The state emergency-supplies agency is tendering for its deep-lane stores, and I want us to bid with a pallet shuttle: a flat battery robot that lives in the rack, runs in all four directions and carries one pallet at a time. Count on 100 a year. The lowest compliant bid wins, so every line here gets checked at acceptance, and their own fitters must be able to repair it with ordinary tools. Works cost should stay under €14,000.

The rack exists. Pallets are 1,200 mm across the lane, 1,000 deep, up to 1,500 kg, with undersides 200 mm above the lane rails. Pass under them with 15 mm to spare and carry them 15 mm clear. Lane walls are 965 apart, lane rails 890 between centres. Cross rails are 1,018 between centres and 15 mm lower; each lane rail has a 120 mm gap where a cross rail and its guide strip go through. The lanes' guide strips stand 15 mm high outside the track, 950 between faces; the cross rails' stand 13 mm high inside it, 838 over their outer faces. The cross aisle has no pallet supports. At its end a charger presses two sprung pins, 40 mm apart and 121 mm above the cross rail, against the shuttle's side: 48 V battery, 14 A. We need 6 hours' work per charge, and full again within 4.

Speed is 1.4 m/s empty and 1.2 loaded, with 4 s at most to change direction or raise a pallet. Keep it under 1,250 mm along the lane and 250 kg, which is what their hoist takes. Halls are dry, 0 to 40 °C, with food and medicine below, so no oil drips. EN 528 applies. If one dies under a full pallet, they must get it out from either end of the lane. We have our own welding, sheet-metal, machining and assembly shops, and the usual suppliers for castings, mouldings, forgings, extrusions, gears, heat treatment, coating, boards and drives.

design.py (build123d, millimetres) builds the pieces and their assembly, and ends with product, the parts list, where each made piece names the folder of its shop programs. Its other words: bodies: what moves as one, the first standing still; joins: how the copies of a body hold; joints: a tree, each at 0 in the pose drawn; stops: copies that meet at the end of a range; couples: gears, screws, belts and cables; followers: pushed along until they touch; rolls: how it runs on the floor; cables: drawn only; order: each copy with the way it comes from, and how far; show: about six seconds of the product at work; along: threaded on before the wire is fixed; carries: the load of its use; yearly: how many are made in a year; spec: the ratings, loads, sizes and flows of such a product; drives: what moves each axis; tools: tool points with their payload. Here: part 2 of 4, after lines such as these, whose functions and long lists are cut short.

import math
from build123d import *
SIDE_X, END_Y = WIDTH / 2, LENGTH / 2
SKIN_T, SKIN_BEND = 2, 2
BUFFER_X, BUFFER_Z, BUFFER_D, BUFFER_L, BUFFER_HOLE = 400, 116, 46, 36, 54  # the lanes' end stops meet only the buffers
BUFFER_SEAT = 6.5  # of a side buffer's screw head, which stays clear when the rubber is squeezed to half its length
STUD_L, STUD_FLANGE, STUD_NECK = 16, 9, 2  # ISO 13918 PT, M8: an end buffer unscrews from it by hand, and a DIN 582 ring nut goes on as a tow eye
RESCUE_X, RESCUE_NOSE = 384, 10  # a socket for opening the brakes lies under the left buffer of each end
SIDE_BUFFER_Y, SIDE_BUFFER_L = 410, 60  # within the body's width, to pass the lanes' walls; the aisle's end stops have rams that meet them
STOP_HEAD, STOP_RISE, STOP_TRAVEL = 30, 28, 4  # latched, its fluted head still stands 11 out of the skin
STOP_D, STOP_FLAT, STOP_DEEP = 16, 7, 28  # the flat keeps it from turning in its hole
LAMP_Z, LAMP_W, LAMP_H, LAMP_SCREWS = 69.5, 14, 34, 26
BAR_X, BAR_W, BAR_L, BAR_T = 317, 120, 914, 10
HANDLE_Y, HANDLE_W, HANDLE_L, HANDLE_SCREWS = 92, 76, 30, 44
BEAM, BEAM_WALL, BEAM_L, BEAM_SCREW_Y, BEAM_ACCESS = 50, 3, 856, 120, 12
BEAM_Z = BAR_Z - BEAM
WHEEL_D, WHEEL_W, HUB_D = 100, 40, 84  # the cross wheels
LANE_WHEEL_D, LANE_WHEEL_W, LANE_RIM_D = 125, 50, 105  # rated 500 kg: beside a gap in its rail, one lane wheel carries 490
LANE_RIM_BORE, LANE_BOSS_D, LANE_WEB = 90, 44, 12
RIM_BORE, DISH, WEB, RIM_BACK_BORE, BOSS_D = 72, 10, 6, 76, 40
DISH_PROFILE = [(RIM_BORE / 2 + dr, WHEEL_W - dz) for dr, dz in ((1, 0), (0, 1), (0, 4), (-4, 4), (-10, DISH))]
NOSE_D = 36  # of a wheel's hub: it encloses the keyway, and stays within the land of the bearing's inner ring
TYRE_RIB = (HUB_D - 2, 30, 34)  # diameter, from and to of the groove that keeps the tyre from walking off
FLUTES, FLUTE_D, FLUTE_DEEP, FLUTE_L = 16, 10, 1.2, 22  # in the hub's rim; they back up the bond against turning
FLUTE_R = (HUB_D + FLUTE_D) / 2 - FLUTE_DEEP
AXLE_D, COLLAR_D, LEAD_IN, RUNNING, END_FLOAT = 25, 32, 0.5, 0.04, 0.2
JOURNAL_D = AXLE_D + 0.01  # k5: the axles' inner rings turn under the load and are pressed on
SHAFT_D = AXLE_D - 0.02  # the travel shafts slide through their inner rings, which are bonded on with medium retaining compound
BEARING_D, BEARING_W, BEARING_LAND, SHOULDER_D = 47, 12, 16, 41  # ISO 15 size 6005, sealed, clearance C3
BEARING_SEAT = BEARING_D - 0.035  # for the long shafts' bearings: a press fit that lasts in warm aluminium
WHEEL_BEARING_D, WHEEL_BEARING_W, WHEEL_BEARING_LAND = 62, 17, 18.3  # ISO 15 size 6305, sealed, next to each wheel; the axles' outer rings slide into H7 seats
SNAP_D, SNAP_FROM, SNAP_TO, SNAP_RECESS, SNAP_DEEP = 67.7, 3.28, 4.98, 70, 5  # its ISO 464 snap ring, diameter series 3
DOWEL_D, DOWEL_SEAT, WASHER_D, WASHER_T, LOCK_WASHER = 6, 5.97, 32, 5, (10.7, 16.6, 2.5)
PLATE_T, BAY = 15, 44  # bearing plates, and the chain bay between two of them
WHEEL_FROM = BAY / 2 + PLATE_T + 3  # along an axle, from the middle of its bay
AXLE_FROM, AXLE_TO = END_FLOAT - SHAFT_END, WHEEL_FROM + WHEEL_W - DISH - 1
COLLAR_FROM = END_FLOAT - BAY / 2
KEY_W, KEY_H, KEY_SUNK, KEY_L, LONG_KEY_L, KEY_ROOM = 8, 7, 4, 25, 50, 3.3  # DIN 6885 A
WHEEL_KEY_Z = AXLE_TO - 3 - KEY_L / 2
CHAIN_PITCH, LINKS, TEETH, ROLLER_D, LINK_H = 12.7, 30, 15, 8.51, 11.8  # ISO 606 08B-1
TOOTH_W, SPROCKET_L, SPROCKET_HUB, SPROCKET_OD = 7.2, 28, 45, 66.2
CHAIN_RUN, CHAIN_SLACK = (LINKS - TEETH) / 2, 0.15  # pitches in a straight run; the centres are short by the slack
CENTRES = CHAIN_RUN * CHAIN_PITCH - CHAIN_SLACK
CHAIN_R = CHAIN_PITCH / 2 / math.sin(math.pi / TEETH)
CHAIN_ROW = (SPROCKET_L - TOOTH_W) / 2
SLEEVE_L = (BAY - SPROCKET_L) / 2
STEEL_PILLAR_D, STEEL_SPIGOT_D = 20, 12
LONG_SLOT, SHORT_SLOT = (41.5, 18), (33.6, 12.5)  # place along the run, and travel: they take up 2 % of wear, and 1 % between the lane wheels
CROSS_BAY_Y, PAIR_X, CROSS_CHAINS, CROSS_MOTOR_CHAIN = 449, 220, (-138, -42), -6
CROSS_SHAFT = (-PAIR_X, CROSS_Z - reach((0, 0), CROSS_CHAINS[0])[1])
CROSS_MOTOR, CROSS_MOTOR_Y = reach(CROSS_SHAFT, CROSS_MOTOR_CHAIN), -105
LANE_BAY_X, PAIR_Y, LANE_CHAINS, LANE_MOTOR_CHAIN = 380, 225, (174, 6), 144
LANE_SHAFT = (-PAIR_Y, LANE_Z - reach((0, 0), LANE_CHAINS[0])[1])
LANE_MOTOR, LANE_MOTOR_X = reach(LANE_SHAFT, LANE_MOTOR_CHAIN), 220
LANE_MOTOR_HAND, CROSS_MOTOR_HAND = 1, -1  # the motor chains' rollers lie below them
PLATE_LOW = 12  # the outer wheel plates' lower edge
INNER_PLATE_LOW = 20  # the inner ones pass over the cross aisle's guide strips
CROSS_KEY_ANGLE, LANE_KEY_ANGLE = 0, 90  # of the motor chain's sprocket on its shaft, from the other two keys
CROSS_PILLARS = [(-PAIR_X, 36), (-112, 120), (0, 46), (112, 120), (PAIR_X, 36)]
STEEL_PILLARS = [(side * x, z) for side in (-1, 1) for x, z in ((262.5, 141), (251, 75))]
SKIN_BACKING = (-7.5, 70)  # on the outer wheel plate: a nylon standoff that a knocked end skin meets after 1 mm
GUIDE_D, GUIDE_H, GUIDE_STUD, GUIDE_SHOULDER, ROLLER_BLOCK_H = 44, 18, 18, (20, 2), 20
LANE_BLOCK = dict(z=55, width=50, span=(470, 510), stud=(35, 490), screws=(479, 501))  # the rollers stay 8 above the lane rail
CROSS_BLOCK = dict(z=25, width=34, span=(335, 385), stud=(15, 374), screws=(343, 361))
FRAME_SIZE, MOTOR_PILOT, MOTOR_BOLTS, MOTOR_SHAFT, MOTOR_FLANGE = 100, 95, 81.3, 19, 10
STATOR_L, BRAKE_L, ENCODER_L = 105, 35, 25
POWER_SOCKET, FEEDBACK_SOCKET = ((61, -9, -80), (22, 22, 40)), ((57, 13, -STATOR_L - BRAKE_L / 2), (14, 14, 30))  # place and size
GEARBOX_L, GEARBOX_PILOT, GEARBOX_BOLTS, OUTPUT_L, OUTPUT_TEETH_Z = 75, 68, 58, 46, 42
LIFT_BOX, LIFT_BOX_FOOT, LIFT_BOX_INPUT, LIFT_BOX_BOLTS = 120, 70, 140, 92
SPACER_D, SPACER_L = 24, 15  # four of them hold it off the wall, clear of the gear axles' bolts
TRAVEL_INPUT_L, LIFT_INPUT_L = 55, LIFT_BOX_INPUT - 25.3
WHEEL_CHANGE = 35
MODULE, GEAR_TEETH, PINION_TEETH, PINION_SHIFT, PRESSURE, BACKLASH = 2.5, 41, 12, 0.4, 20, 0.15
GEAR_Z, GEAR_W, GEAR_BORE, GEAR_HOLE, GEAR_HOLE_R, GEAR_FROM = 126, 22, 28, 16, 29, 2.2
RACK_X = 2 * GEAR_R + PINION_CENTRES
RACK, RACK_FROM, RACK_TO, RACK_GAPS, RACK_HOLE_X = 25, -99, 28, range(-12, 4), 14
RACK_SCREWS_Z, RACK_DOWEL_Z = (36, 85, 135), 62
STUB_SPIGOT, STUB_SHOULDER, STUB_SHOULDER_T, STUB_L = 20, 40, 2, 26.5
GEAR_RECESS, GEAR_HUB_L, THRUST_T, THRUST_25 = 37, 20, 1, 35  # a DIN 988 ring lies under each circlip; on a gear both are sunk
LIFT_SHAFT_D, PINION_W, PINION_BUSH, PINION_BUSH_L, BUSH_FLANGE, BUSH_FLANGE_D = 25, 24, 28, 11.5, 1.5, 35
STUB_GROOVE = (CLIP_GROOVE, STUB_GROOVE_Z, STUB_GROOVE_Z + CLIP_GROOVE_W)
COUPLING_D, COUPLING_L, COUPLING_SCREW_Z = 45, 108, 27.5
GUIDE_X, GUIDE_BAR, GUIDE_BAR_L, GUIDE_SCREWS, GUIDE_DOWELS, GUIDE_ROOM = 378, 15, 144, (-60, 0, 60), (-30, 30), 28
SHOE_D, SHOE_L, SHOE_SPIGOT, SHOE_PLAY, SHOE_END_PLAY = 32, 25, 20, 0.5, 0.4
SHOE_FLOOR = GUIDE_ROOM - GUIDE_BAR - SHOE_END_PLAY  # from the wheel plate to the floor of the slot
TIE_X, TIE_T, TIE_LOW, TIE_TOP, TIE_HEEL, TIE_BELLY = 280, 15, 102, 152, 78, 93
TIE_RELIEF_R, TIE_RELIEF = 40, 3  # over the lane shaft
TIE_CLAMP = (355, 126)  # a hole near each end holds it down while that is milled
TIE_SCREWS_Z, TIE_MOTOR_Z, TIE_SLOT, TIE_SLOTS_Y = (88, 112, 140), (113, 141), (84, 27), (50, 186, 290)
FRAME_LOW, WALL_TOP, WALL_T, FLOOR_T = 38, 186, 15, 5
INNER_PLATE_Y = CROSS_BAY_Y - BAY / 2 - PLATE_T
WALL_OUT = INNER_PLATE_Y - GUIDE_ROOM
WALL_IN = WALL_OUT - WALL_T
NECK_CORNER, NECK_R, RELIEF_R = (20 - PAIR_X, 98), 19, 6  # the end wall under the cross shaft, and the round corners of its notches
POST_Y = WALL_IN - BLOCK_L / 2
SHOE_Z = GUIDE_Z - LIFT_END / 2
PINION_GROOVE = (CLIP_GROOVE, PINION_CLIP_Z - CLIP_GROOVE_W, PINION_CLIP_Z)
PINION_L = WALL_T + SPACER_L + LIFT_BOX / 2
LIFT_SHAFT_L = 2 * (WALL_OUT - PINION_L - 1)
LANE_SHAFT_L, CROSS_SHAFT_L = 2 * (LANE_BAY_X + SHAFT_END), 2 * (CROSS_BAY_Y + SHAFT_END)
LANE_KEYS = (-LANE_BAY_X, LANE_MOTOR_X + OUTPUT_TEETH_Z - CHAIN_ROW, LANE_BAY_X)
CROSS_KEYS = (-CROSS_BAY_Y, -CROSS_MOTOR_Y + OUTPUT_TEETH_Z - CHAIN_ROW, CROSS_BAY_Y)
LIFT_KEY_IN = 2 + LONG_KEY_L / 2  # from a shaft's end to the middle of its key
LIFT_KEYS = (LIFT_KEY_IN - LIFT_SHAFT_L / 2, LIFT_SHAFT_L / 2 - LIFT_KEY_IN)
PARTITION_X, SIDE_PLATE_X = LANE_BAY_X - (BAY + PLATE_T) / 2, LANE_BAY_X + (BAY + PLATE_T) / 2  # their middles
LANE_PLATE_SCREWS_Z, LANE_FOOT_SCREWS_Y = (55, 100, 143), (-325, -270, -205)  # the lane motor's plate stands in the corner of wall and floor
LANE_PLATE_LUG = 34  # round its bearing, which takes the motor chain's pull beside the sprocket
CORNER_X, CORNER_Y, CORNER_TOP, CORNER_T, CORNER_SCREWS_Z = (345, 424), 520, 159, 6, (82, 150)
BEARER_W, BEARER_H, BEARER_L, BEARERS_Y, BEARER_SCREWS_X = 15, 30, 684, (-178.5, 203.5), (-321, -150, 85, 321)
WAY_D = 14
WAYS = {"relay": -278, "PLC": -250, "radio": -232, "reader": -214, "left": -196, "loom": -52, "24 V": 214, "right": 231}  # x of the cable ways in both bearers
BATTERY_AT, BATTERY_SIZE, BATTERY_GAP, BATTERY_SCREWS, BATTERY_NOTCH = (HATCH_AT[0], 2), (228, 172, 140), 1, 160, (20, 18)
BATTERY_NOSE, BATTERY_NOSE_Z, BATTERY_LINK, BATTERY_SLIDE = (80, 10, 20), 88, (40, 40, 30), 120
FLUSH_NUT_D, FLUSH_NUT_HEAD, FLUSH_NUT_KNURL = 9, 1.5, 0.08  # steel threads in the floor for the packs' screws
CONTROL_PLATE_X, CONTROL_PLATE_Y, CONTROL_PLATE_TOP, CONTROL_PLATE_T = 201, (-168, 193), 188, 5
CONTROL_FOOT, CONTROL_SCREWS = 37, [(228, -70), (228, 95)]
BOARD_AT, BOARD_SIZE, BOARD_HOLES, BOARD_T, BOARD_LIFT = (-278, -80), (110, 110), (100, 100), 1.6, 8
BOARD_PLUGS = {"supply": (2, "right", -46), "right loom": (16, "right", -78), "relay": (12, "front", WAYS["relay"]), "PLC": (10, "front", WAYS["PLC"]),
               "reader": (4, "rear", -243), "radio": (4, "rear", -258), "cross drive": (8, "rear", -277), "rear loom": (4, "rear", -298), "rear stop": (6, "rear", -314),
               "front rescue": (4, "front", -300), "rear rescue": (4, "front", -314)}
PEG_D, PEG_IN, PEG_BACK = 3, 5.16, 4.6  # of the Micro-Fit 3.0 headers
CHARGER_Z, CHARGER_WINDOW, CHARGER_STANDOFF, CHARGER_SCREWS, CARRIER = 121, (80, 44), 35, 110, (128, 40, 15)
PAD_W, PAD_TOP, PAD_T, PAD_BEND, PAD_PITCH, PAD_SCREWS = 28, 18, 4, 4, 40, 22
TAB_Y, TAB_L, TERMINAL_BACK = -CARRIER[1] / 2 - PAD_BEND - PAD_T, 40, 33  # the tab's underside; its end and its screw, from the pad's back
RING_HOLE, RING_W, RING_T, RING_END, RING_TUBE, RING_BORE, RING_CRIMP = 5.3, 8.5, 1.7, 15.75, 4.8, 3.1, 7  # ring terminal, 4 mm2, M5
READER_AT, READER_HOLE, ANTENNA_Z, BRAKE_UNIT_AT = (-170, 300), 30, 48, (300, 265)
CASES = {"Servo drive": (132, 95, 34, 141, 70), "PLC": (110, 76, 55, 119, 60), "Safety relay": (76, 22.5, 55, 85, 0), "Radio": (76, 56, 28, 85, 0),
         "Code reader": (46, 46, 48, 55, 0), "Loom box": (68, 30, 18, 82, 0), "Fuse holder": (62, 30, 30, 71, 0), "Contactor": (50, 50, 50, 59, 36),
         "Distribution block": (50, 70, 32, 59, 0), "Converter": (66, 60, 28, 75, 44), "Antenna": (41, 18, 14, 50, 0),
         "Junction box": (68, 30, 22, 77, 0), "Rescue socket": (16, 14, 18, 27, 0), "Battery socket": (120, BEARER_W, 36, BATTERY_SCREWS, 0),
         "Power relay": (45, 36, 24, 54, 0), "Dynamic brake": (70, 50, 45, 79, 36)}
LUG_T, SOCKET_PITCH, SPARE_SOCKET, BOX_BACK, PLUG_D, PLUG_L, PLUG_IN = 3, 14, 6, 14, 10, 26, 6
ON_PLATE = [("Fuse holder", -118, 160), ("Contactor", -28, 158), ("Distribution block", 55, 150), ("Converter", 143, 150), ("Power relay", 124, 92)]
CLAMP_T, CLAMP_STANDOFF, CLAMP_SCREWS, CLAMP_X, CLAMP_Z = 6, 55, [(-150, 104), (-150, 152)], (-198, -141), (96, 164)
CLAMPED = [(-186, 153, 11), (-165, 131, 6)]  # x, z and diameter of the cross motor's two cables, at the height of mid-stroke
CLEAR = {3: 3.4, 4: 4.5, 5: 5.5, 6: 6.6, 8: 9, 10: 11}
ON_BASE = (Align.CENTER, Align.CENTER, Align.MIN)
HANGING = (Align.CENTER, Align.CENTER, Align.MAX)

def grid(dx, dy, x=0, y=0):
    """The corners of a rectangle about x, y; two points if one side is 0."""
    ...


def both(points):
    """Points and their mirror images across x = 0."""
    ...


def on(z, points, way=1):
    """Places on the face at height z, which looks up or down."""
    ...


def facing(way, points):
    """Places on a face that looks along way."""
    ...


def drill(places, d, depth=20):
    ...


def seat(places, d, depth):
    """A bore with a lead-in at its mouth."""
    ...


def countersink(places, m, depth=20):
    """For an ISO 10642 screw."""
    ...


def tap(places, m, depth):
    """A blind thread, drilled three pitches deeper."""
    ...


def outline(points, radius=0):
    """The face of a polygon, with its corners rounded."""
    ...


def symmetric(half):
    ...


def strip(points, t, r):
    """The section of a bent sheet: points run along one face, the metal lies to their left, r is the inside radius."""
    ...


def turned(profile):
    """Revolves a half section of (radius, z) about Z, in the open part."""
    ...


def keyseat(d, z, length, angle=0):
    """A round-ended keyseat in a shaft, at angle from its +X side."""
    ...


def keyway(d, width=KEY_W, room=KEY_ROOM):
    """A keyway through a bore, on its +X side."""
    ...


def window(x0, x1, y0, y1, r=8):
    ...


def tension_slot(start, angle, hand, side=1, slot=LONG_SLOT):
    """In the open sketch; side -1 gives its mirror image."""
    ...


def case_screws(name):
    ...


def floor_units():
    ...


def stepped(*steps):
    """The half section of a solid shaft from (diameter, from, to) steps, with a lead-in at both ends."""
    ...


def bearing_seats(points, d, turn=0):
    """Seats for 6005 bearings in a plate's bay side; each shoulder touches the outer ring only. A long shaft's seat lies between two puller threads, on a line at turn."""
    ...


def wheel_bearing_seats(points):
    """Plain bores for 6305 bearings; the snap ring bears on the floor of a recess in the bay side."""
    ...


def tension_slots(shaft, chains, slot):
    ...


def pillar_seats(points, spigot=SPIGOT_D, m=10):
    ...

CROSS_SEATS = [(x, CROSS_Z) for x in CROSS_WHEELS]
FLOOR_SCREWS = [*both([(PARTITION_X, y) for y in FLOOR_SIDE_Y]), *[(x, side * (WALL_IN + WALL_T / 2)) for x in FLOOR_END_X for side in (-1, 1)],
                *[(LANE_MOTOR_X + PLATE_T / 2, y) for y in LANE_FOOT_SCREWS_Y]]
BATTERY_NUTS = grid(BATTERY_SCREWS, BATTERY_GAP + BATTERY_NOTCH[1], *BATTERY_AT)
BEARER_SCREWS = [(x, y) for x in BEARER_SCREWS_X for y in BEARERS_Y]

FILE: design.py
def make_floor_plate():
    with BuildPart() as floor:
        with BuildSketch():
            RectangleRounded(2 * PARTITION_X + PLATE_T + 2, 2 * WALL_OUT + 2, 5)
            with Locations(*grid(2 * BAR_X, 2 * POST_Y)):  # ways to the posts' bolts
                Circle(WASHER_D / 2 + 2, mode=Mode.SUBTRACT)
            with Locations(READER_AT):
                Circle(READER_HOLE / 2, mode=Mode.SUBTRACT)
        extrude(amount=FLOOR_T)
        drill(on(FLOOR_T, BATTERY_NUTS), FLUSH_NUT_D)
        with Locations(*on(0, BATTERY_NUTS)):
            Cone(FLUSH_NUT_D / 2 + FLUSH_NUT_HEAD, FLUSH_NUT_D / 2, FLUSH_NUT_HEAD, align=ON_BASE, mode=Mode.SUBTRACT)
        countersink(on(0, FLOOR_SCREWS + BEARER_SCREWS, -1), 5)
        drill(on(FLOOR_T, [tuple((at * Pos(*p)).position)[:2] for name, at in floor_units() for p in case_screws(name)] + CONTROL_SCREWS), 4)
        drill(on(FLOOR_T, grid(*BOARD_HOLES, *BOARD_AT)), 3)
    return floor.part


def make_bearer():
    with BuildPart() as bearer:
        Box(BEARER_L, BEARER_W, BEARER_H, align=ON_BASE)
        for side in (-1, 1):  # cable ways, with both edges broken
            seat(facing((0, side, 0), [(x, side * BEARER_W / 2, BEARER_H / 2) for x in WAYS.values()]), WAY_D, BEARER_W)
        tap(on(0, [(x, 0) for x in BEARER_SCREWS_X], -1), 5, 10)
        tap(on(BEARER_H, grid(BATTERY_SCREWS, 0, BATTERY_AT[0])), 4, 10)
    return bearer.part


def make_control_plate():
    y0, y1 = CONTROL_PLATE_Y
    with BuildPart() as plate:
        with BuildSketch(Plane.XZ.offset(-y1)):
            add(strip([(CONTROL_PLATE_X, CONTROL_PLATE_TOP), (CONTROL_PLATE_X, FRAME_LOW), (CONTROL_PLATE_X + CONTROL_FOOT, FRAME_LOW)], CONTROL_PLATE_T, 8))
        extrude(amount=y1 - y0)
        drill(on(FRAME_LOW + CONTROL_PLATE_T, CONTROL_SCREWS), CLEAR[4], CONTROL_PLATE_T)
        drill(facing((-1, 0, 0), [(CONTROL_PLATE_X, y + a, z + b) for name, y, z in ON_PLATE for a, b in case_screws(name)]), 4, CONTROL_PLATE_T)
    return plate.part


def gearbox_seat(at):
    seat(on(PLATE_T, [at]), GEARBOX_PILOT, PLATE_T)
    drill(on(PLATE_T, grid(GEARBOX_BOLTS, GEARBOX_BOLTS, *at)), CLEAR[6])


def make_lane_motor_plate():
    """X runs against the product's y, so that the gearbox lies on top."""
    y, z = -LANE_MOTOR[0], LANE_MOTOR[1]
    lug_y, lug_z = PAIR_Y - LANE_PLATE_LUG, LANE_SHAFT[1] + LANE_PLATE_LUG
    with BuildPart() as plate:
        with BuildSketch():
            add(outline([(WALL_IN, FRAME_LOW), (WALL_IN, z + 20), (y + 42, z + 50), (y - 42, z + 50), (y - 50, z + 42), (y - 50, lug_z + 12), (lug_y + 20, lug_z),
                         (lug_y, lug_z - 20), (lug_y, FRAME_LOW)]))
            tension_slot(LANE_SHAFT, LANE_MOTOR_CHAIN, LANE_MOTOR_HAND, -1)
        extrude(amount=PLATE_T)
        gearbox_seat((y, z))
        bearing_seats([(PAIR_Y, LANE_SHAFT[1])], BEARING_SEAT, 30)
        tap(facing((1, 0, 0), [(WALL_IN, sz, PLATE_T / 2) for sz in LANE_PLATE_SCREWS_Z]), 8, 18)
        tap(facing((0, -1, 0), [(-sy, FRAME_LOW, PLATE_T / 2) for sy in LANE_FOOT_SCREWS_Y]), 5, 10)
    return plate.part


def roller_block(z, width, span, stud, screws):
    """It lies on its plate with the face x = 0."""
    with BuildPart() as block:
        with Locations((width / 2, sum(span) / 2)):
            Box(width, span[1] - span[0], ROLLER_BLOCK_H)
        drill(on(ROLLER_BLOCK_H / 2, [stud]), 10)
        tap(facing((-1, 0, 0), [(0, y, 0) for y in screws]), 6, 17)
    return block.part


def make_roller_block():
    return roller_block(**LANE_BLOCK)


def make_cross_roller_block():
    return roller_block(**CROSS_BLOCK)


def make_cable_clamp():
    """The cross motor's cables are pushed sideways into its two narrowed slots."""
    (x0, x1), (z0, z1) = CLAMP_X, CLAMP_Z
    with BuildPart() as clamp:
        with BuildSketch():
            with Locations(((x0 + x1) / 2, (z0 + z1) / 2)):
                RectangleRounded(x1 - x0, z1 - z0, 4)
            for x, z, d in CLAMPED:
                with Locations((x, z)):
                    Circle(d / 2, mode=Mode.SUBTRACT)
                    Rectangle(x1 - x0, 0.8 * d, align=(Align.MAX, Align.CENTER), mode=Mode.SUBTRACT)
        extrude(amount=CLAMP_T)
        drill(on(CLAMP_T, CLAMP_SCREWS), CLEAR[6])
    return clamp.part


def make_pad_carrier():
    """Insulates the two charging pads; on the left side it only closes the window."""
    with BuildPart() as carrier:
        Box(*CARRIER, align=ON_BASE)
        drill(on(CARRIER[2], grid(CHARGER_SCREWS, 0)), CLEAR[6])
        drill(on(CARRIER[2], pad_screws()), CLEAR[4])
    return carrier.part


def pad_screws():
    return grid(PAD_PITCH, PAD_SCREWS)


def make_charging_pad():
    """Its back lies on z = 0, and its tab runs toward -Z."""
    with BuildPart() as pad:
        with BuildSketch(Plane.YZ):
            add(strip([(PAD_TOP, PAD_T), (TAB_Y, PAD_T), (TAB_Y, -TAB_L)], PAD_T, PAD_BEND))
        extrude(amount=PAD_W / 2, both=True)
        fillet(pad.edges().filter_by(Axis.Z).group_by(Axis.Y)[-1] + pad.edges().filter_by(Axis.Y).group_by(Axis.Z)[0], 4)
        countersink(on(PAD_T, grid(0, PAD_SCREWS)), 4, PAD_T)
        drill(facing((0, -1, 0), [(0, TAB_Y, -TERMINAL_BACK)]), CLEAR[5], PAD_T)
    return pad.part


def make_interface_board():
    with BuildPart() as board:
        with BuildSketch():
            RectangleRounded(*BOARD_SIZE, 3)
        extrude(amount=BOARD_T)
        drill(on(BOARD_T, grid(*BOARD_HOLES)), 3.2)
        for poles, edge, at in BOARD_PLUGS.values():  # the headers' pegs
            span, back = (1.5 * poles + 3 - 2 * PEG_IN if poles > 6 else 0), BOARD_SIZE[0] / 2 - PEG_BACK
            drill(on(BOARD_T, grid(0, span, back, at - BOARD_AT[1]) if edge == "right" else grid(span, 0, at - BOARD_AT[0], back if edge == "rear" else -back)), PEG_D)
    return board.part


# ================================================================ lift frame
def make_outer_wheel_plate():
    with BuildPart() as plate:
        with BuildSketch():
            add(outline(symmetric([(318, PLATE_LOW), (332, 26), (332, 76), (302, 140), (285, 140), (273, TIE_TOP), (100, TIE_TOP), (60, 90)]), 6))
            tension_slots(CROSS_SHAFT, CROSS_CHAINS, LONG_SLOT)
            for side in (-1, 1):
                window(side * 24, side * 104, 32, 72)
        extrude(amount=PLATE_T)
        wheel_bearing_seats(CROSS_SEATS)
        bearing_seats(both([CROSS_SHAFT]), BEARING_SEAT)
        pillar_seats(CROSS_PILLARS)
        pillar_seats(STEEL_PILLARS, STEEL_SPIGOT_D, 8)
        drill(on(PLATE_T, [SKIN_BACKING]), 6)
    return plate.part


def make_inner_wheel_plate():
    push, lug, end, arm = BEAM_Z - WHEEL_CHANGE, BAR_X - BEAM / 2 - 2, GUIDE_X + 20, CROSS_BLOCK["z"]  # the edge at push meets the deck beam
    with BuildPart() as plate:
        with BuildSketch():
            add(outline(symmetric([(318, INNER_PLATE_LOW), (335, arm), (end, arm), (end, push - 8), (352, push - 8), (344, push), (lug, push), (lug, TIE_TOP), (100, TIE_TOP), (60, 90)]), 1.5))
            for side in (-1, 1):
                window(side * 24, side * 106, 36, 72)
        extrude(amount=PLATE_T)
        bearing_seats(CROSS_SEATS, BEARING_D)
        bearing_seats(both([CROSS_SHAFT]), BEARING_SEAT)
        pillar_seats(CROSS_PILLARS)
        pillar_seats(STEEL_PILLARS, STEEL_SPIGOT_D, 8)
        screws = on(PLATE_T, both([*[(RACK_X + RACK_HOLE_X, z) for z in RACK_SCREWS_Z], *[(TIE_X, z) for z in TIE_SCREWS_Z]]))
        drill(screws, CLEAR[8])
        drill(screws, 15, 9)
        drill(on(PLATE_T, both([(RACK_X + RACK_HOLE_X, RACK_DOWEL_Z)])), DOWEL_SEAT)
        drill(on(PLATE_T, both([(GUIDE_X, SHOE_Z)])), SHOE_SPIGOT)
        drill(on(PLATE_T, both([(x, arm + ROLLER_BLOCK_H / 2) for x in CROSS_BLOCK["screws"]])), CLEAR[6])
    return plate.part


def make_guide_shoe():
    """z = 0 is the wheel plate's inner face; the slot runs along Y, and lines itself up on its bar before the bolt is tightened."""
    end = PLATE_T - 0.5
    with BuildPart() as shoe:
        turned(stepped((SHOE_D, -SHOE_L, 0), (SHOE_SPIGOT - RUNNING / 2, 0, end)))
        with Locations((0, 0, -SHOE_FLOOR)):
            Box(GUIDE_BAR + SHOE_PLAY, SHOE_D, SHOE_L, align=HANGING, mode=Mode.SUBTRACT)
        tap(on(end, [(0, 0)]), 10, 17)
    return shoe.part


def make_tie():
    """Its belly between the end walls stiffens it against the wheels' overhang."""
    heel = WALL_OUT + RELIEF_R
    with BuildPart() as tie:
        with BuildSketch() as plan:
            add(outline(symmetric([(WALL_IN - 25, TIE_BELLY), (WALL_IN - 4, TIE_LOW), (heel, TIE_LOW), (heel, TIE_HEEL), (INNER_PLATE_Y, TIE_HEEL), (INNER_PLATE_Y, TIE_TOP)])))
            for corner in both([(heel, TIE_LOW)]):
                fillet(plan.vertices().sort_by_distance(corner)[0], RELIEF_R)
            with Locations(*both([(y, (TIE_BELLY + TIE_TOP) / 2) for y in TIE_SLOTS_Y])):
                SlotOverall(*TIE_SLOT, mode=Mode.SUBTRACT)
            with Locations(*both([(PAIR_Y, TIE_BELLY + TIE_RELIEF - TIE_RELIEF_R)])):
                Circle(TIE_RELIEF_R, mode=Mode.SUBTRACT)
        extrude(amount=TIE_T)
        countersink(on(0, [(CROSS_MOTOR_Y - PLATE_T / 2, z) for z in TIE_MOTOR_Z], -1), 8)
        drill(on(TIE_T, both([TIE_CLAMP])), CLEAR[6])
        for side in (-1, 1):
            low, *high = facing((side, 0, 0), [(side * INNER_PLATE_Y, z, TIE_T / 2) for z in TIE_SCREWS_Z])
            drill([low], 8, INNER_PLATE_Y - heel)  # tapped through the heel
            tap(high, 8, 22)
    return tie.part


def make_cross_motor_plate():
    """X runs against the product's x, so that the gearbox lies on top."""
    x, z, end = -CROSS_MOTOR[0], CROSS_MOTOR[1], TIE_X - TIE_T / 2
    with BuildPart() as plate:
        with BuildSketch():
            add(outline([(end, TIE_LOW), (end, TIE_TOP), (x - 42, TIE_TOP), (x - 50, z + 40), (x - 50, z - 42), (x - 42, z - 50), (x + 30, z - 50), (x + 44, z - 60), (x + 74, z - 60),
                         (PAIR_X - 8, 80), (PAIR_X + 25, 80)]))
            tension_slot(CROSS_SHAFT, CROSS_MOTOR_CHAIN, CROSS_MOTOR_HAND, -1)
        extrude(amount=PLATE_T)
        gearbox_seat((x, z))
        bearing_seats([(PAIR_X, CROSS_SHAFT[1])], BEARING_SEAT, 30)  # clear of the tie's screws
        tap(facing((1, 0, 0), [(end, sz, PLATE_T / 2) for sz in TIE_MOTOR_Z]), 8, 18)
    return plate.part


# ================================================================ wheels and shafts
def rim():
    """Where hub and tyre meet."""
    d, z0, z1 = TYRE_RIB
    return [(HUB_D / 2, 0), (HUB_D / 2, z0), (d / 2, z0), (d / 2, z1), (HUB_D / 2, z1), (HUB_D / 2, WHEEL_W)]


def flutes():
    with PolarLocations(FLUTE_R, FLUTES):
        Circle(FLUTE_D / 2)


def make_hub():
    """Z runs outward from the tyre's inner face; the nose bears on the bearing's inner ring."""
    r, nose, floor = AXLE_D / 2, BAY / 2 + WHEEL_BEARING_W - WHEEL_FROM, WHEEL_W - DISH
    with BuildPart() as hub:
        turned([(r + LEAD_IN, nose), (NOSE_D / 2, nose), (NOSE_D / 2, 0), *rim(), *DISH_PROFILE, (r, floor), (r, nose + LEAD_IN)])
        with BuildSketch():  # the back is hollow
            Circle(RIM_BACK_BORE / 2)
            Circle(BOSS_D / 2, mode=Mode.SUBTRACT)
        extrude(amount=floor - WEB, mode=Mode.SUBTRACT)
        with BuildSketch():
            flutes()
        extrude(amount=FLUTE_L, mode=Mode.SUBTRACT)
        keyway(AXLE_D)
    return hub.part


def make_tyre():
    """The tread is slightly crowned; ribs inside fill the hub's flutes."""
    r, edge = WHEEL_D / 2, 1.5
    drop = (WHEEL_W / 2 - edge) * math.tan(math.radians(0.6))
    with BuildPart() as tyre:
        turned([(r - drop - edge, 0), (r - drop, edge), (r, WHEEL_W / 2), (r - drop, WHEEL_W - edge), (r - drop - edge, WHEEL_W), *reversed(rim())])
        with BuildSketch():
            flutes()
            Circle(HUB_D / 2 + 1, mode=Mode.INTERSECT)
        extrude(amount=FLUTE_L)
    return tyre.part


def make_lane_wheel_centre():
    """Z runs outward from the tread's inner face; it takes the same axle, key and end bolt as a cross wheel"""
    r, nose, floor = AXLE_D / 2, BAY / 2 + WHEEL_BEARING_W - WHEEL_FROM, WHEEL_W - DISH
    boss, inside, outside = LANE_BOSS_D / 2, LANE_RIM_BORE / 2, LANE_RIM_D / 2
    with BuildPart() as centre:
        turned([(r + LEAD_IN, nose), (NOSE_D / 2, nose), (NOSE_D / 2, 0), (boss, 0), (boss, floor - LANE_WEB), (inside, floor - LANE_WEB), (inside, 0), (outside, 0),
                (outside, LANE_WHEEL_W), (inside, LANE_WHEEL_W), (inside, floor), (r, floor), (r, nose + LEAD_IN)])
        keyway(AXLE_D)
    return centre.part


def make_lane_wheel_tread():
    """Cast on to its centre"""
    with BuildPart() as tread:
        Cylinder(LANE_WHEEL_D / 2, LANE_WHEEL_W, align=ON_BASE)
        chamfer(tread.edges().filter_by(GeomType.CIRCLE), 1.5)
        drill(on(LANE_WHEEL_W, [(0, 0)]), LANE_RIM_D, LANE_WHEEL_W)
    return tread.part


def axle(collar_to, keys):
    """Both bearings are pressed on up to the collar; the snap ring locates it outward, and the inner plate's shoulder inward."""
    with BuildPart() as shaft:
        turned(stepped((JOURNAL_D, AXLE_FROM, COLLAR_FROM), (COLLAR_D, COLLAR_FROM, collar_to), (JOURNAL_D, collar_to, AXLE_TO)))
        tap(on(AXLE_TO, [(0, 0)]), 10, 20)
        for z in keys:
            keyseat(AXLE_D, z, KEY_L)
    return shaft.part


def make_idle_axle():
    return axle(BAY / 2, [WHEEL_KEY_Z])


def make_driven_axle():
    return axle(-SPROCKET_L / 2, [WHEEL_KEY_Z, 0])


def make_sleeve():
    with BuildPart() as sleeve:
        Cylinder(COLLAR_D / 2, SLEEVE_L)
        Cylinder(AXLE_D / 2 + 0.1, SLEEVE_L, mode=Mode.SUBTRACT)
    return sleeve.part


def make_end_washer():
    """Thick enough to span the bore that it closes"""
    with BuildPart() as washer:
        Cylinder(WASHER_D / 2, WASHER_T, align=ON_BASE)
        drill(on(WASHER_T, [(0, 0)]), 10.5)
    return washer.part


def travel_shaft(length, keys, angle):
    """The middle keyseat, for the motor chain's sprocket, lies at angle."""
    with BuildPart() as shaft:
        turned(stepped((SHAFT_D, -length / 2, length / 2)))
        for z, turn in zip(keys, (0, angle, 0)):
            keyseat(AXLE_D, z, KEY_L, turn)
    return shaft.part


def make_lane_shaft():
    return travel_shaft(LANE_SHAFT_L, LANE_KEYS, LANE_KEY_ANGLE)


def make_cross_shaft():
    return travel_shaft(CROSS_SHAFT_L, CROSS_KEYS, CROSS_KEY_ANGLE)


def make_lift_shaft():
    with BuildPart() as shaft:
        turned(stepped((LIFT_SHAFT_D, -LIFT_SHAFT_L / 2, LIFT_SHAFT_L / 2)))
        for z in LIFT_KEYS:
            keyseat(LIFT_SHAFT_D, z, LONG_KEY_L)
    return shaft.part

# ================================================================ lift gearing, all
def gear_face(teeth, shift=0):
    """Involute teeth, one of them on +X."""
    angle, r = math.radians(PRESSURE), MODULE * teeth / 2
    base, root, tip = r * math.cos(angle), r + (shift - 1.25) * MODULE, r + (shift + 1) * MODULE
    foot = max(base, root + 0.2 * MODULE)
    involute = lambda a: math.tan(a) - a
    half = lambda at: (MODULE * (math.pi / 2 + 2 * shift * math.tan(angle)) - BACKLASH) / (2 * r) + involute(angle) - involute(math.acos(min(base / at, 1)))
    radii = [foot + (tip - foot) * (k / 5) ** 1.5 for k in range(6)]
    point = lambda at, turn: (at * math.cos(turn), at * math.sin(turn))
    with BuildSketch(mode=Mode.PRIVATE) as gear:
        with BuildLine():
            for k in range(teeth):
                turn, step = 2 * math.pi * k / teeth, 2 * math.pi / teeth
                for side in (-1, 1):
                    Line(point(root, turn + side * half(foot)), point(foot, turn + side * half(foot)))
                    Spline(*[point(at, turn + side * half(at)) for at in radii])
                ThreePointArc(point(tip, turn - half(tip)), point(tip, turn), point(tip, turn + half(tip)))
                ThreePointArc(point(root, turn + half(foot)), point(root, turn + step / 2), point(root, turn + step - half(foot)))
        make_face()
    return gear.sketch


def make_lift_gear():
    with BuildPart() as gear:
        extrude(gear_face(GEAR_TEETH), GEAR_W, dir=(0, 0, 1))
        seat(on(0, [(0, 0)], -1), GEAR_BORE, GEAR_W)
        drill(on(GEAR_W, [(0, 0)]), GEAR_RECESS, GEAR_W - GEAR_HUB_L)
        with PolarLocations(GEAR_HOLE_R, 6):
            Cylinder(GEAR_HOLE / 2, GEAR_W, align=ON_BASE, mode=Mode.SUBTRACT)
    return gear.part


def make_pinion_shaft():
    """z = 0 is the end wall's outer face."""
    d = LIFT_SHAFT_D - RUNNING
    with BuildPart() as pinion:
        turned(stepped((d, -PINION_L, PINION_GROOVE[1]), PINION_GROOVE, (d, PINION_GROOVE[2], BUSH_FLANGE + 1)))
        extrude(Pos(0, 0, BUSH_FLANGE) * gear_face(PINION_TEETH, PINION_SHIFT), PINION_W, dir=(0, 0, 1))
        keyseat(LIFT_SHAFT_D, LIFT_KEY_IN - PINION_L, LONG_KEY_L)
    return pinion.part


def make_gear_axle():
    """z = 0 is the end wall's outer face."""
    d, end = AXLE_D - RUNNING, 0.5 - WALL_T
    with BuildPart() as stub:
        turned(stepped((STUB_SPIGOT - RUNNING / 2, end, 0), (STUB_SHOULDER, 0, STUB_SHOULDER_T), (d, STUB_SHOULDER_T, STUB_GROOVE[1]), STUB_GROOVE, (d, STUB_GROOVE[2], STUB_L)))
        tap(on(end, [(0, 0)], -1), 10, 20)
    return stub.part


def make_rack():
    """The pitch line lies on x = 0; the gap at y = 0 is in mesh when the lift is down."""
    slope, pitch = math.tan(math.radians(PRESSURE)), math.pi * MODULE
    gap = lambda x: pitch / 4 + BACKLASH / 2 + x * slope
    with BuildPart() as rack:
        with BuildSketch():
            add(outline([(MODULE - RACK, RACK_FROM), (MODULE, RACK_FROM), (MODULE, RACK_TO), (MODULE - RACK, RACK_TO)]))
            with Locations(*[(0, k * pitch) for k in RACK_GAPS]):
                add(outline([(x, side * gap(x)) for x, side in ((MODULE + 2, -1), (MODULE + 2, 1), (-1.25 * MODULE, 1), (-1.25 * MODULE, -1))], 0.2 * MODULE), mode=Mode.SUBTRACT)
        extrude(amount=RACK)
        drill(on(RACK, [(-RACK_HOLE_X, z - GEAR_Z) for z in RACK_SCREWS_Z]), 8, RACK)
        drill(on(RACK, [(-RACK_HOLE_X, RACK_DOWEL_Z - GEAR_Z)]), DOWEL_D, RACK)
    return rack.part


def make_gearbox_spacer():
    with BuildPart() as spacer:
        Cylinder(SPACER_D / 2, SPACER_L, align=ON_BASE)
        drill(on(SPACER_L, [(0, 0)]), CLEAR[10])
    return spacer.part


def make_coupling():
    with BuildPart() as coupling:
        Cylinder(COUPLING_D / 2, COUPLING_L)
        chamfer(coupling.edges().filter_by(GeomType.CIRCLE), 1)
        for way in (-1, 1):
            seat(on(way * COUPLING_L / 2, [(0, 0)], way), LIFT_SHAFT_D, COUPLING_L)
        keyway(LIFT_SHAFT_D)
        drill(facing((1, 0, 0), [(COUPLING_D / 2, 0, way * COUPLING_SCREW_Z) for way in (-1, 1)]), 6, 12)
    return coupling.part


# ================================================================ standard parts
def socket(m, top, across):
    with BuildSketch(Plane.XY.offset(top), mode=Mode.PRIVATE) as key:
        RegularPolygon(across / 2, 6, major_radius=False)
    extrude(key.sketch, -0.45 * m, mode=Mode.SUBTRACT)


def shank(m, length):
    return [(0, -length), (0.4 * m, -length), (m / 2, 0.1 * m - length)]


def make_cap_screw(m, length):
    head = {3: 5.5, 4: 7, 5: 8.5, 6: 10, 8: 13}[m] / 2
    with BuildPart() as screw:
        turned([*shank(m, length), (m / 2, 0), (head, 0), (head, 0.9 * m), (head - 0.1 * m, m), (0, m)])
        socket(m, m, {3: 2.5, 4: 3, 5: 4, 6: 5, 8: 6}[m])
    return screw.part


def make_button_screw(m, length):
    head, high = {3: 5.7, 4: 7.6, 5: 9.5, 6: 10.5, 10: 17.5}[m] / 2, 0.55 * m
    with BuildPart() as screw:
        with BuildSketch(Plane.XZ):
            with BuildLine():
                Polyline((0.4 * m, high), (0, high), *shank(m, length), (m / 2, 0), (head, 0), (head, 0.15 * high))
                RadiusArc((head, 0.15 * high), (0.4 * m, high), -m)
            make_face()
        revolve(axis=Axis.Z)
        socket(m, high, {3: 2, 4: 2.5, 5: 3, 6: 4, 10: 6}[m])
    return screw.part


def make_sunk_screw(m, length):
    with BuildPart() as screw:
        turned([*shank(m, length), (m / 2, -0.62 * m), (1.12 * m, 0), (0, 0)])
        socket(m, 0, {4: 2.5, 5: 3, 6: 4, 8: 5, 10: 6}[m])
    return screw.part


def make_set_screw(m, length):
    with BuildPart() as screw:
        turned([*shank(m, length), (m / 2, 0), (0, 0)])
        socket(m, 0, m / 2)
    return screw.part


def hexagon(across, z0, z1):
    with BuildSketch(Plane.XY.offset(z0), mode=Mode.PRIVATE) as six:
        RegularPolygon(across / 2, 6, major_radius=False)
    extrude(six.sketch, z1 - z0)


def make_hex_bolt():
    with BuildPart() as bolt:
        turned([*shank(10, 20), (5, 0), (0, 0)])
        hexagon(16, 0, 6.4)
    return bolt.part


def make_nut(m, across, high):
    with BuildPart() as nut:
        hexagon(across, 0, high)
        drill(on(high, [(0, 0)]), m, high)
    return nut.part


def make_lock_nut():
    with BuildPart() as nut:
        hexagon(7, 0, 3.2)
        Cylinder(3.2, 5, align=ON_BASE)  # the collar with the nylon ring
        drill(on(5, [(0, 0)]), 4, 5)
    return nut.part


def make_flush_nut():
    """Knurled; it is pressed in from below, and the screw draws its head into the countersink."""
    r = FLUSH_NUT_D / 2
    with BuildPart() as nut:
        turned([(3, 0), (r + FLUSH_NUT_HEAD, 0), (r + FLUSH_NUT_KNURL / 2, FLUSH_NUT_HEAD - FLUSH_NUT_KNURL / 2), (r + FLUSH_NUT_KNURL / 2, FLOOR_T), (3, FLOOR_T)])
    return nut.part


def make_standoff(m, across, length, stud):
    with BuildPart() as standoff:
        hexagon(across, 0, length)
        Cylinder(m / 2, stud, align=HANGING)
        drill(on(length, [(0, 0)]), m, min(length - 2, 14))
    return standoff.part


def make_ring(bore, outside, length):
    """A washer, a plain bush or, without a bore, a dowel."""
    with BuildPart() as ring:
        turned([(bore / 2, 0), (outside / 2, 0), (outside / 2, length), (bore / 2, length)])
    return ring.part


def make_weld_stud():
    with BuildPart() as stud:
        turned([(0, 0), (STUD_FLANGE / 2, 0), (STUD_FLANGE / 2, 1), (3.6, 1), (3.6, STUD_NECK), (4, STUD_NECK), (4, STUD_L - 0.8), (3.2, STUD_L), (0, STUD_L)])
    return stud.part


def make_ring_terminal():
    """Its palm lies on z = 0, and the wire leaves along +X."""
    neck = RING_END - RING_CRIMP
    with BuildPart() as lug:
        with BuildSketch():
            Circle(RING_W / 2)
            Rectangle(RING_W / 2, RING_W, align=(Align.MIN, Align.CENTER))
            Circle(RING_HOLE / 2, mode=Mode.SUBTRACT)
        extrude(amount=RING_T)
        for x, wide, high in ((RING_W / 2, RING_W, RING_T), (neck, RING_TUBE, RING_TUBE)):  # the palm opens into the tube
            with BuildSketch(Plane.YZ.offset(x)), Locations((0, high / 2)):
                RectangleRounded(wide, high, 0.45 * high)
        loft()
        with Locations(*facing((1, 0, 0), [(neck, 0, RING_TUBE / 2)])):
            Cylinder(RING_TUBE / 2, RING_CRIMP, align=ON_BASE)
        drill(facing((1, 0, 0), [(RING_END, 0, RING_TUBE / 2)]), RING_BORE, RING_CRIMP - 0.5)
    return lug.part


def make_flanged_bush():
    r, R, low = LIFT_SHAFT_D / 2, PINION_BUSH / 2, BUSH_FLANGE - PINION_BUSH_L
    with BuildPart() as bush:
        turned([(r, low), (R - 0.4, low), (R, low + 1), (R, 0), (BUSH_FLANGE_D / 2, 0), (BUSH_FLANGE_D / 2, BUSH_FLANGE), (r, BUSH_FLANGE)])
    return bush.part


def make_circlip(groove, t, width):
    with BuildPart() as clip:
        with BuildSketch():
            Circle(groove / 2 + width)
            with Locations(*both([(4.2, -groove / 2 - 1.9)])):
                Circle(2.1)
                Circle(1, mode=Mode.SUBTRACT)
            Circle(groove / 2, mode=Mode.SUBTRACT)
            Rectangle(4.2, groove, align=(Align.CENTER, Align.MAX), mode=Mode.SUBTRACT)
        extrude(amount=t)
    return clip.part


def make_key(length):
    with BuildPart() as key:
        with BuildSketch():
            SlotOverall(length, KEY_W)
        extrude(amount=KEY_H)
        chamfer(key.faces().sort_by(Axis.Z)[0].edges() + key.faces().sort_by(Axis.Z)[-1].edges(), 0.3)
    return key.part


def key_place(d, z):
    return Location(Plane((d / 2 - KEY_SUNK, 0, z), x_dir=(0, 0, 1), z_dir=(1, 0, 0)))


def raceway(land, width, play=0):
    """The groove in an inner ring of radius land."""
    return [(land - dr + 2 * play, width / 2 + dz - math.copysign(play, dz)) for dr, dz in ((0, -2.5), (1.2, -1.5), (1.2, 1.5), (0, 2.5))]


def make_bearing_outer(d, width, land, snap_ring=False):
    """With its seals and its row of balls."""
    seal, bore = 0.425 * d, land + 0.1
    with BuildPart() as ring:
        turned([(bore, 0.3), (seal, 0.3), (seal, 0), (d / 2, 0), (d / 2, width), (seal, width), (seal, width - 0.3), (bore, width - 0.3), *raceway(land, width, 0.05)[::-1]])
        if snap_ring:
            turned([(seal, SNAP_FROM), (SNAP_D / 2, SNAP_FROM), (SNAP_D / 2, SNAP_TO), (seal, SNAP_TO)])
    return ring.part


def make_bearing_inner(width, land):
    with BuildPart() as ring:
        turned([(AXLE_D / 2, 0), (land, 0), *raceway(land, width), (land, width), (AXLE_D / 2, width)])
    return ring.part


def sprocket_teeth(z):
    """Cuts ISO 606 tooth gaps in the row at z, one of them on +X."""
    bed, flank, t = 0.505 * ROLLER_D, 0.12 * ROLLER_D * (TEETH + 2), math.radians(70 - 45 / TEETH)
    arc = lambda a: (CHAIN_R - (bed + flank) * math.cos(t) + flank * math.cos(a - t), (bed + flank) * math.sin(t) + flank * math.sin(a - t))
    low = lambda p: (p[0], -p[1])
    with BuildSketch(mode=Mode.PRIVATE) as gap:
        with BuildLine():
            ThreePointArc(arc(0), (CHAIN_R - bed, 0), low(arc(0)))
            ThreePointArc(arc(0), arc(0.15), arc(0.3))
            ThreePointArc(low(arc(0)), low(arc(0.15)), low(arc(0.3)))
            Polyline(arc(0.3), (SPROCKET_OD / 2 + 2, 0), low(arc(0.3)))
        make_face()
    with BuildSketch(Plane.XY.offset(z), mode=Mode.PRIVATE) as gaps:
        with PolarLocations(0, TEETH):
            add(gap.sketch)
    extrude(gaps.sketch, TOOTH_W / 2, both=True, mode=Mode.SUBTRACT)


def make_sprocket(rows):
    """28 long about z = 0, with teeth at +Z or at both ends."""
    with BuildPart() as sprocket:
        Cylinder(SPROCKET_HUB / 2, SPROCKET_L)
        for z in rows:
            with Locations((0, 0, z)):
                Cylinder(SPROCKET_OD / 2, TOOTH_W)
            sprocket_teeth(z)
        Cylinder(AXLE_D / 2, SPROCKET_L, mode=Mode.SUBTRACT)
        keyway(AXLE_D)
        drill(facing((1, 0, 0), [(SPROCKET_HUB / 2, 0, 0)]), 6, 8)
    return sprocket.part


def make_chain():
    """Round sprockets at the origin and at x = CENTRES; one pin stands on +Y."""
    run, wrap = CHAIN_RUN, TEETH / 2  # its runs are drawn straight, without their sag
    half = [Vector(k * CENTRES / run, CHAIN_R) if k < run else Vector(CENTRES, 0) + Vector(0, CHAIN_R).rotate(Axis.Z, (run - k) * 180 / wrap) for k in range(LINKS // 2)]
    pins = half + [Vector(CENTRES, 0) - p for p in half]
    links = [Location((p + q) / 2, (0, 0, math.degrees(math.atan2(q.Y - p.Y, q.X - p.X)))) for p, q in zip(pins, pins[1:] + pins[:1])]
    with BuildPart() as chain:
        with Locations(*pins):
            Cylinder(ROLLER_D / 2, 7.75)
            Cylinder(4.45 / 2, 17)
        for first, z, t, high in ((0, 3.875, 1.775, LINK_H), (1, 5.65, 1.55, 10.9)):  # inner and outer plates
            with BuildSketch(Plane.XY.offset(z), Plane.XY.offset(-z - t)):
                with Locations(*links[first::2]):
                    SlotCenterToCenter(CHAIN_PITCH, high)
            extrude(amount=t)
    return chain.part


def make_roller_stud(high, thread, shoulder):
    """Its shoulder lies on z = 0, with the roller below and the M10 thread above."""
    r, top, end = shoulder[0] / 2, -shoulder[1], -shoulder[1] - high
    with BuildPart() as stud:
        turned([(0, end), (10, end), (10, end + 2), (8, end + 2), (8, top), (r, top), (r, 0), (5, 0), (5, thread), (0, thread)])
    return stud.part


def make_roller(d, high, shoulder):
    r, top, end = d / 2, -shoulder[1] - 0.1, -shoulder[1] - high
    with BuildPart() as roller:
        turned([(10.1, end), (r - 1, end), (r, end + 1), (r, top - 1), (r - 1, top), (8.05, top), (8.05, end + 2.1), (10.1, end + 2.1)])
    return roller.part


def buffer(length, insert):
    """insert is the bore of its steel insert, from the top down."""
    r = BUFFER_D / 2
    with BuildPart() as rubber:
        turned([(r, 0), (r, length - 4), (r - 1.2, length - 1.2), (r - 4, length), (13, length), (12, length - 1), (8, length - 1), (7, length - 2), (7, insert[0][1]), *insert])
    return rubber.part


def make_buffer():
    return buffer(BUFFER_L, [(4, STUD_L), (4, STUD_NECK), (5, STUD_NECK), (5, 0)])


def make_side_buffer():
    return buffer(SIDE_BUFFER_L, [(CLEAR[6] / 2, BUFFER_SEAT), (CLEAR[6] / 2, 0)])


def make_handle():
    """A flat folding pull: a base, two bearings, and the bail lying down."""
    with BuildPart() as handle:
        with BuildSketch():
            RectangleRounded(HANDLE_W, HANDLE_L, 8)
        extrude(amount=2)
        with BuildSketch(Plane.XY.offset(2)):
            RectangleRounded(HANDLE_W - 4, HANDLE_L - 4, 7)
            with Locations((0, 6)):
                RectangleRounded(HANDLE_W - 16, HANDLE_L - 4, 3, mode=Mode.SUBTRACT)
        extrude(amount=3)
        with Locations(*on(0, both([(HANDLE_W / 2 - 8, HANDLE_L / 2 - 7)]))):
            Box(10, 10, 6, align=ON_BASE)
        with Locations(*on(0, grid(HANDLE_SCREWS, 0))):
            Cylinder(4, 5.5, align=ON_BASE)
        drill(on(0, grid(HANDLE_SCREWS, 0), -1), 3, 5)
    return handle.part


# ================================================================ motors and gearboxes, drawn without windings and teeth, all
def square_flange(z0, z1):
    with BuildSketch(Plane.XY.offset(z0), mode=Mode.PRIVATE) as flange:
        RectangleRounded(FRAME_SIZE, FRAME_SIZE, 8)
    return extrude(flange.sketch, z1 - z0, mode=Mode.PRIVATE)


def motor_barrel(z0, z1):
    with BuildSketch(Plane.XY.offset(z0), mode=Mode.PRIVATE) as eight:
        RegularPolygon(FRAME_SIZE / 2, 8, major_radius=False, rotation=22.5)
    extrude(eight.sketch, z1 - z0)


def make_motor_stator():
    with BuildPart() as stator:
        add(square_flange(-MOTOR_FLANGE, 0))
        motor_barrel(-STATOR_L, -MOTOR_FLANGE)
        Cylinder(MOTOR_PILOT / 2 - 0.02, 3, align=ON_BASE)
        with Locations(POWER_SOCKET[0]):
            Box(*POWER_SOCKET[1])
        drill(on(3, [(0, 0)]), MOTOR_SHAFT + 0.1, STATOR_L + 3)
        drill(on(-15, [(0, 0)]), 53, 80)
        drill(on(0, grid(MOTOR_BOLTS, MOTOR_BOLTS)), CLEAR[8], MOTOR_FLANGE)
    return stator.part


def make_motor_rotor():
    r, tail = MOTOR_SHAFT / 2, -STATOR_L - BRAKE_L - 10
    with BuildPart() as rotor:
        turned([(0, tail), (r, tail), (r, -94.8), (26, -94.8), (26, -15.2), (r, -15.2), (r, 34), (r - 1, 35), (0, 35)])
        with Locations((r, 0, 20)):  # key
            Box(5, 6, 24)
    return rotor.part


def make_motor_brake():
    with BuildPart() as brake:
        motor_barrel(-STATOR_L - BRAKE_L, -STATOR_L)
        with Locations(FEEDBACK_SOCKET[0]):  # for brake and encoder
            Box(*FEEDBACK_SOCKET[1])
        drill(on(-STATOR_L, [(0, 0)]), MOTOR_SHAFT + 1, BRAKE_L)
    return brake.part


def make_motor_encoder():
    top = -STATOR_L - BRAKE_L
    with BuildPart() as encoder:
        turned([(0, top - ENCODER_L), (36, top - ENCODER_L), (40, top - ENCODER_L + 4), (40, top), (MOTOR_SHAFT / 2 + 0.5, top), (MOTOR_SHAFT / 2 + 0.5, top - 11), (0, top - 11)])
    return encoder.part


def motor_seat(at, depth):
    """The adapter of a gearbox: at is the motor's place."""
    add(at * square_flange(0, 20))
    drill([at * Rot(180, 0, 0)], MOTOR_PILOT, 3.5)
    drill([at * Rot(180, 0, 0)], 32.1, depth)
    drill([at * Pos(0, 0, 32.1)], 50.1, 12.2)
    drill([at * p for p in on(0, grid(MOTOR_BOLTS, MOTOR_BOLTS), -1)], 8, 18)


MOTOR_ON_TRAVEL_BOX = Pos(0, 0, -GEARBOX_L)
MOTOR_ON_LIFT_BOX = Location(Plane((LIFT_BOX_INPUT, 0, 0), x_dir=(0, 0, 1), z_dir=(-1, 0, 0)))


def make_travel_gearbox():
    with BuildPart() as case:
        turned([(0, 20 - GEARBOX_L), (48, 20 - GEARBOX_L), (48, -1), (47, 0), (GEARBOX_PILOT / 2 - 0.02, 0), (GEARBOX_PILOT / 2 - 0.02, 4.5), (GEARBOX_PILOT / 2 - 0.5, 5), (0, 5)])
        motor_seat(MOTOR_ON_TRAVEL_BOX, TRAVEL_INPUT_L + 0.2)
        drill(on(5, [(0, 0)]), AXLE_D + 0.1, 40)
        drill(on(-9.9, [(0, 0)]), 60.2, 18.2)
        drill(on(0, grid(GEARBOX_BOLTS, GEARBOX_BOLTS)), 6, 13)
    return case.part


def make_gearbox_input(length):
    """z = 0 is the motor's face."""
    with BuildPart() as hub:
        with Locations((0, 0, 4)):
            Cylinder(16, length - 4, align=ON_BASE)
        with Locations((0, 0, 26)):  # its bearing
            Cylinder(25, 12)
        drill(on(4, [(0, 0)], -1), MOTOR_SHAFT, 33)
        with Locations((MOTOR_SHAFT / 2, 0, 4)):
            Box(5.6, 6, 33, align=ON_BASE, mode=Mode.SUBTRACT)
    return hub.part


def make_travel_output():
    with BuildPart() as output:
        turned([(0, -19.8), (16.1, -19.8), (16.1, -28), (30, -28), (30, -10), (AXLE_D / 2, -10), (AXLE_D / 2, OUTPUT_L - 1), (AXLE_D / 2 - 1, OUTPUT_L), (0, OUTPUT_L)])
        add(key_place(AXLE_D, OUTPUT_TEETH_Z - CHAIN_ROW) * make_key(KEY_L))
    return output.part


def make_lift_gearbox():
    """The hollow shaft lies along Z; the foot is at -Z, the motor at +X."""
    with BuildPart() as case:
        with BuildSketch(Plane.XY.offset(-LIFT_BOX_FOOT)):
            RectangleRounded(LIFT_BOX, LIFT_BOX, 10)
        extrude(amount=LIFT_BOX_FOOT + LIFT_BOX / 2)
        with Locations(MOTOR_ON_LIFT_BOX * Pos(0, 0, 20)):
            Cylinder(54, LIFT_BOX_INPUT - 20 - LIFT_BOX / 2, align=ON_BASE)
        motor_seat(MOTOR_ON_LIFT_BOX, LIFT_BOX_INPUT)
        Cylinder(25.05, 2 * LIFT_BOX_FOOT, mode=Mode.SUBTRACT)
        with Locations((0, 0, -26.2)):  # room of the bevel wheel
            Cylinder(45.1, 20.2, mode=Mode.SUBTRACT)
        drill(on(-LIFT_BOX_FOOT, grid(LIFT_BOX_BOLTS, LIFT_BOX_BOLTS), -1), 10, 18)
    return case.part


def make_lift_output():
    with BuildPart() as output:
        Cylinder(25, LIFT_BOX)
        with Locations((0, 0, -26.2)):  # bevel wheel
            Cylinder(45, 20)
        Cylinder(LIFT_SHAFT_D / 2, LIFT_BOX, mode=Mode.SUBTRACT)
        keyway(LIFT_SHAFT_D)
    return output.part


# ================================================================ electrics
def box_sockets():
    return [(row * SOCKET_PITCH, side * SOCKET_PITCH / 2) for side in (-1, 1) for row in range(-2, 3)]


def make_case(name):
    """A cased unit on a base with two screw lugs"""
    length, width, high, along, _ = CASES[name]
    with BuildPart() as unit:
        with BuildSketch():
            RectangleRounded(along + 9, width, 3)
        extrude(amount=LUG_T)
        with BuildSketch():
            RectangleRounded(length, width, min(length, width) / 2 - 3 if name == "Contactor" else 3)
        extrude(amount=high)
        chamfer(unit.edges().group_by(Axis.Z)[-1], 1.5)
        drill(on(LUG_T, case_screws(name)), CLEAR[4])
        if name == "Servo drive":
            with Locations((0, 0, high)):  # terminals
                Box(24, 80, 14, align=ON_BASE)
            with Locations((0, 0, high)), GridLocations(96, 9, 2, 9):  # vents
                Box(22, 3, 2, mode=Mode.SUBTRACT)
        elif name == "Safety relay":
            with Locations(*on(high, grid(length - 24, 0))), GridLocations(8, 5, 2, 3):  # terminal screws
                Cylinder(1.7, 6, mode=Mode.SUBTRACT)
        elif name in ("PLC", "Converter", "Power relay"):
            with Locations(*on(high, grid(0, width - 14))), GridLocations(5, 0, int(length / 5) - 3, 1):  # terminal screws
                Cylinder(1.7, 6, mode=Mode.SUBTRACT)
        elif name == "Loom box":
            drill(on(high, box_sockets()), 8, PLUG_IN + 1)
            Box(length, width, BOX_BACK, align=HANGING)  # the loom enters here
        elif name == "Junction box":
            with Locations((0, 0, high)), GridLocations(SOCKET_PITCH, SOCKET_PITCH, 4, 2):  # cord grips
                Cylinder(4.2, 2, mode=Mode.SUBTRACT)
        elif name == "Battery socket":
            with Locations((0, width / 2, BATTERY_NOSE_Z - FRAME_LOW - BEARER_H)):
                Box(*BATTERY_NOSE, align=(Align.CENTER, Align.MIN, Align.CENTER))
        elif name == "Code reader":
            drill(on(0, [(0, 0)], -1), READER_HOLE - 6, 3)
        elif name == "Rescue socket":
            Cylinder(RESCUE_NOSE / 2, CORNER_T - 0.5, align=HANGING)
            drill(on(0.5 - CORNER_T, [(0, 0)], -1), 8, PLUG_IN + 1)
        elif name == "Dynamic brake":
            with Locations((0, 0, high)), GridLocations(0, 7, 1, 6):  # fins over the resistors
                Box(length - 14, 3, 12, mode=Mode.SUBTRACT)
    return unit.part


def make_battery():
    """One of two packs; its +Y end lies under the middle of the hatch."""
    (width, length, high), (notch_w, notch_l) = BATTERY_SIZE, BATTERY_NOTCH
    lugs = grid(BATTERY_SCREWS, 0, 0, (length - notch_l) / 2)
    with BuildPart() as battery:
        with BuildSketch():
            RectangleRounded(width, length, 4)
        extrude(amount=high)
        chamfer(battery.edges().group_by(Axis.Z)[-1], 2)
        with Locations(*on(LUG_T, lugs)):  # the screws are reached down these notches
            Box(notch_w, notch_l, high, align=ON_BASE, mode=Mode.SUBTRACT)
        drill(on(LUG_T, lugs), CLEAR[6], LUG_T)
        with Locations((0, -length / 2, BATTERY_NOSE_Z - FRAME_LOW)):  # plug: power, charge and data
            Box(*[size + 1 for size in BATTERY_NOSE], align=(Align.CENTER, Align.MIN, Align.CENTER), mode=Mode.SUBTRACT)
        with Locations((0, length / 2, high)):  # room for the link to the other pack
            Box(*BATTERY_LINK, align=(Align.CENTER, Align.MAX, Align.MAX), mode=Mode.SUBTRACT)
        with Locations((0, 10, high)):  # grip
            Box(110, 30, 30, mode=Mode.SUBTRACT)
        with Locations((-48, length / 2 - 36, high)):  # main switch
            Cylinder(16, 3, align=ON_BASE)
            Box(30, 7, 10, align=ON_BASE)
    return battery.part


def make_plug():
    """A moulded M8 plug; z = 0 lies on its socket's face."""
    with BuildPart() as body:
        turned([(0, -PLUG_IN), (4, -PLUG_IN), (4, 0), (PLUG_D / 2, 0), (PLUG_D / 2, 9), (4.2, 9), (4.2, PLUG_L - 8), (2.8, PLUG_L), (0, PLUG_L)])
    return body.part


def make_button_body():
    with BuildPart() as body:
        turned([(0, -30), (8.5, -30), (8.5, -16), (9.5, -16), (9.5, 0), (11, 0), (11, 1.2), (10.2, 2), (8.2, 2), (8.2, 1.5), (7.35, 1.5), (7.35, -3), (0, -3)])
    return body.part


def make_button_cap():
    with BuildPart() as cap:
        turned([(0, -0.5), (7.25, -0.5), (7.25, 2), (6.9, 2.3), (0, 2.3)])
    return cap.part


def make_stop_body():
    """z = 0 is the front of its panel; both contacts lie in its barrel."""
    r = STOP_D / 2
    with BuildPart() as body:
        turned([(0, -STOP_DEEP), (r - 1, -STOP_DEEP), (r - 1, -14), (r, -14), (r, 0), (10, 0), (10, 4), (9, 5), (6.1, 5), (6.1, -STOP_TRAVEL), (0, -STOP_TRAVEL)])
        with Locations((-STOP_FLAT, 0, 0)):
            Box(r, STOP_D, STOP_DEEP, align=(Align.MAX, Align.CENTER, Align.MAX), mode=Mode.SUBTRACT)
    return body.part


def make_stop_head():
    r, under = STOP_HEAD / 2, STOP_RISE - 14
    with BuildPart() as head:
        turned([(0, 0), (6, 0), (6, under), (r, under), (r, STOP_RISE), (0, STOP_RISE)])
        fillet(head.edges().group_by(Axis.Z)[-1], 4)
        with Locations((0, 0, under)), PolarLocations(r + 1.2, 12):  # flutes to turn it by
            Cylinder(2, STOP_RISE, align=ON_BASE, mode=Mode.SUBTRACT)
    return head.part


def make_lamp():
    back = END_Y - SKIN_T - CORNER_Y - CORNER_T - 1
    with BuildPart() as lamp:
        Box(LAMP_W + 5, LAMP_H + 7, back, align=ON_BASE)
        Cylinder(3, CORNER_T, align=HANGING)  # its cable's boot
        with BuildSketch(Plane.XY.offset(back)):
            RectangleRounded(LAMP_W, LAMP_H, 1)
        extrude(amount=SKIN_T + 1.5)
        drill(on(0, grid(0, LAMP_SCREWS), -1), 3, 8)
    return lamp.part
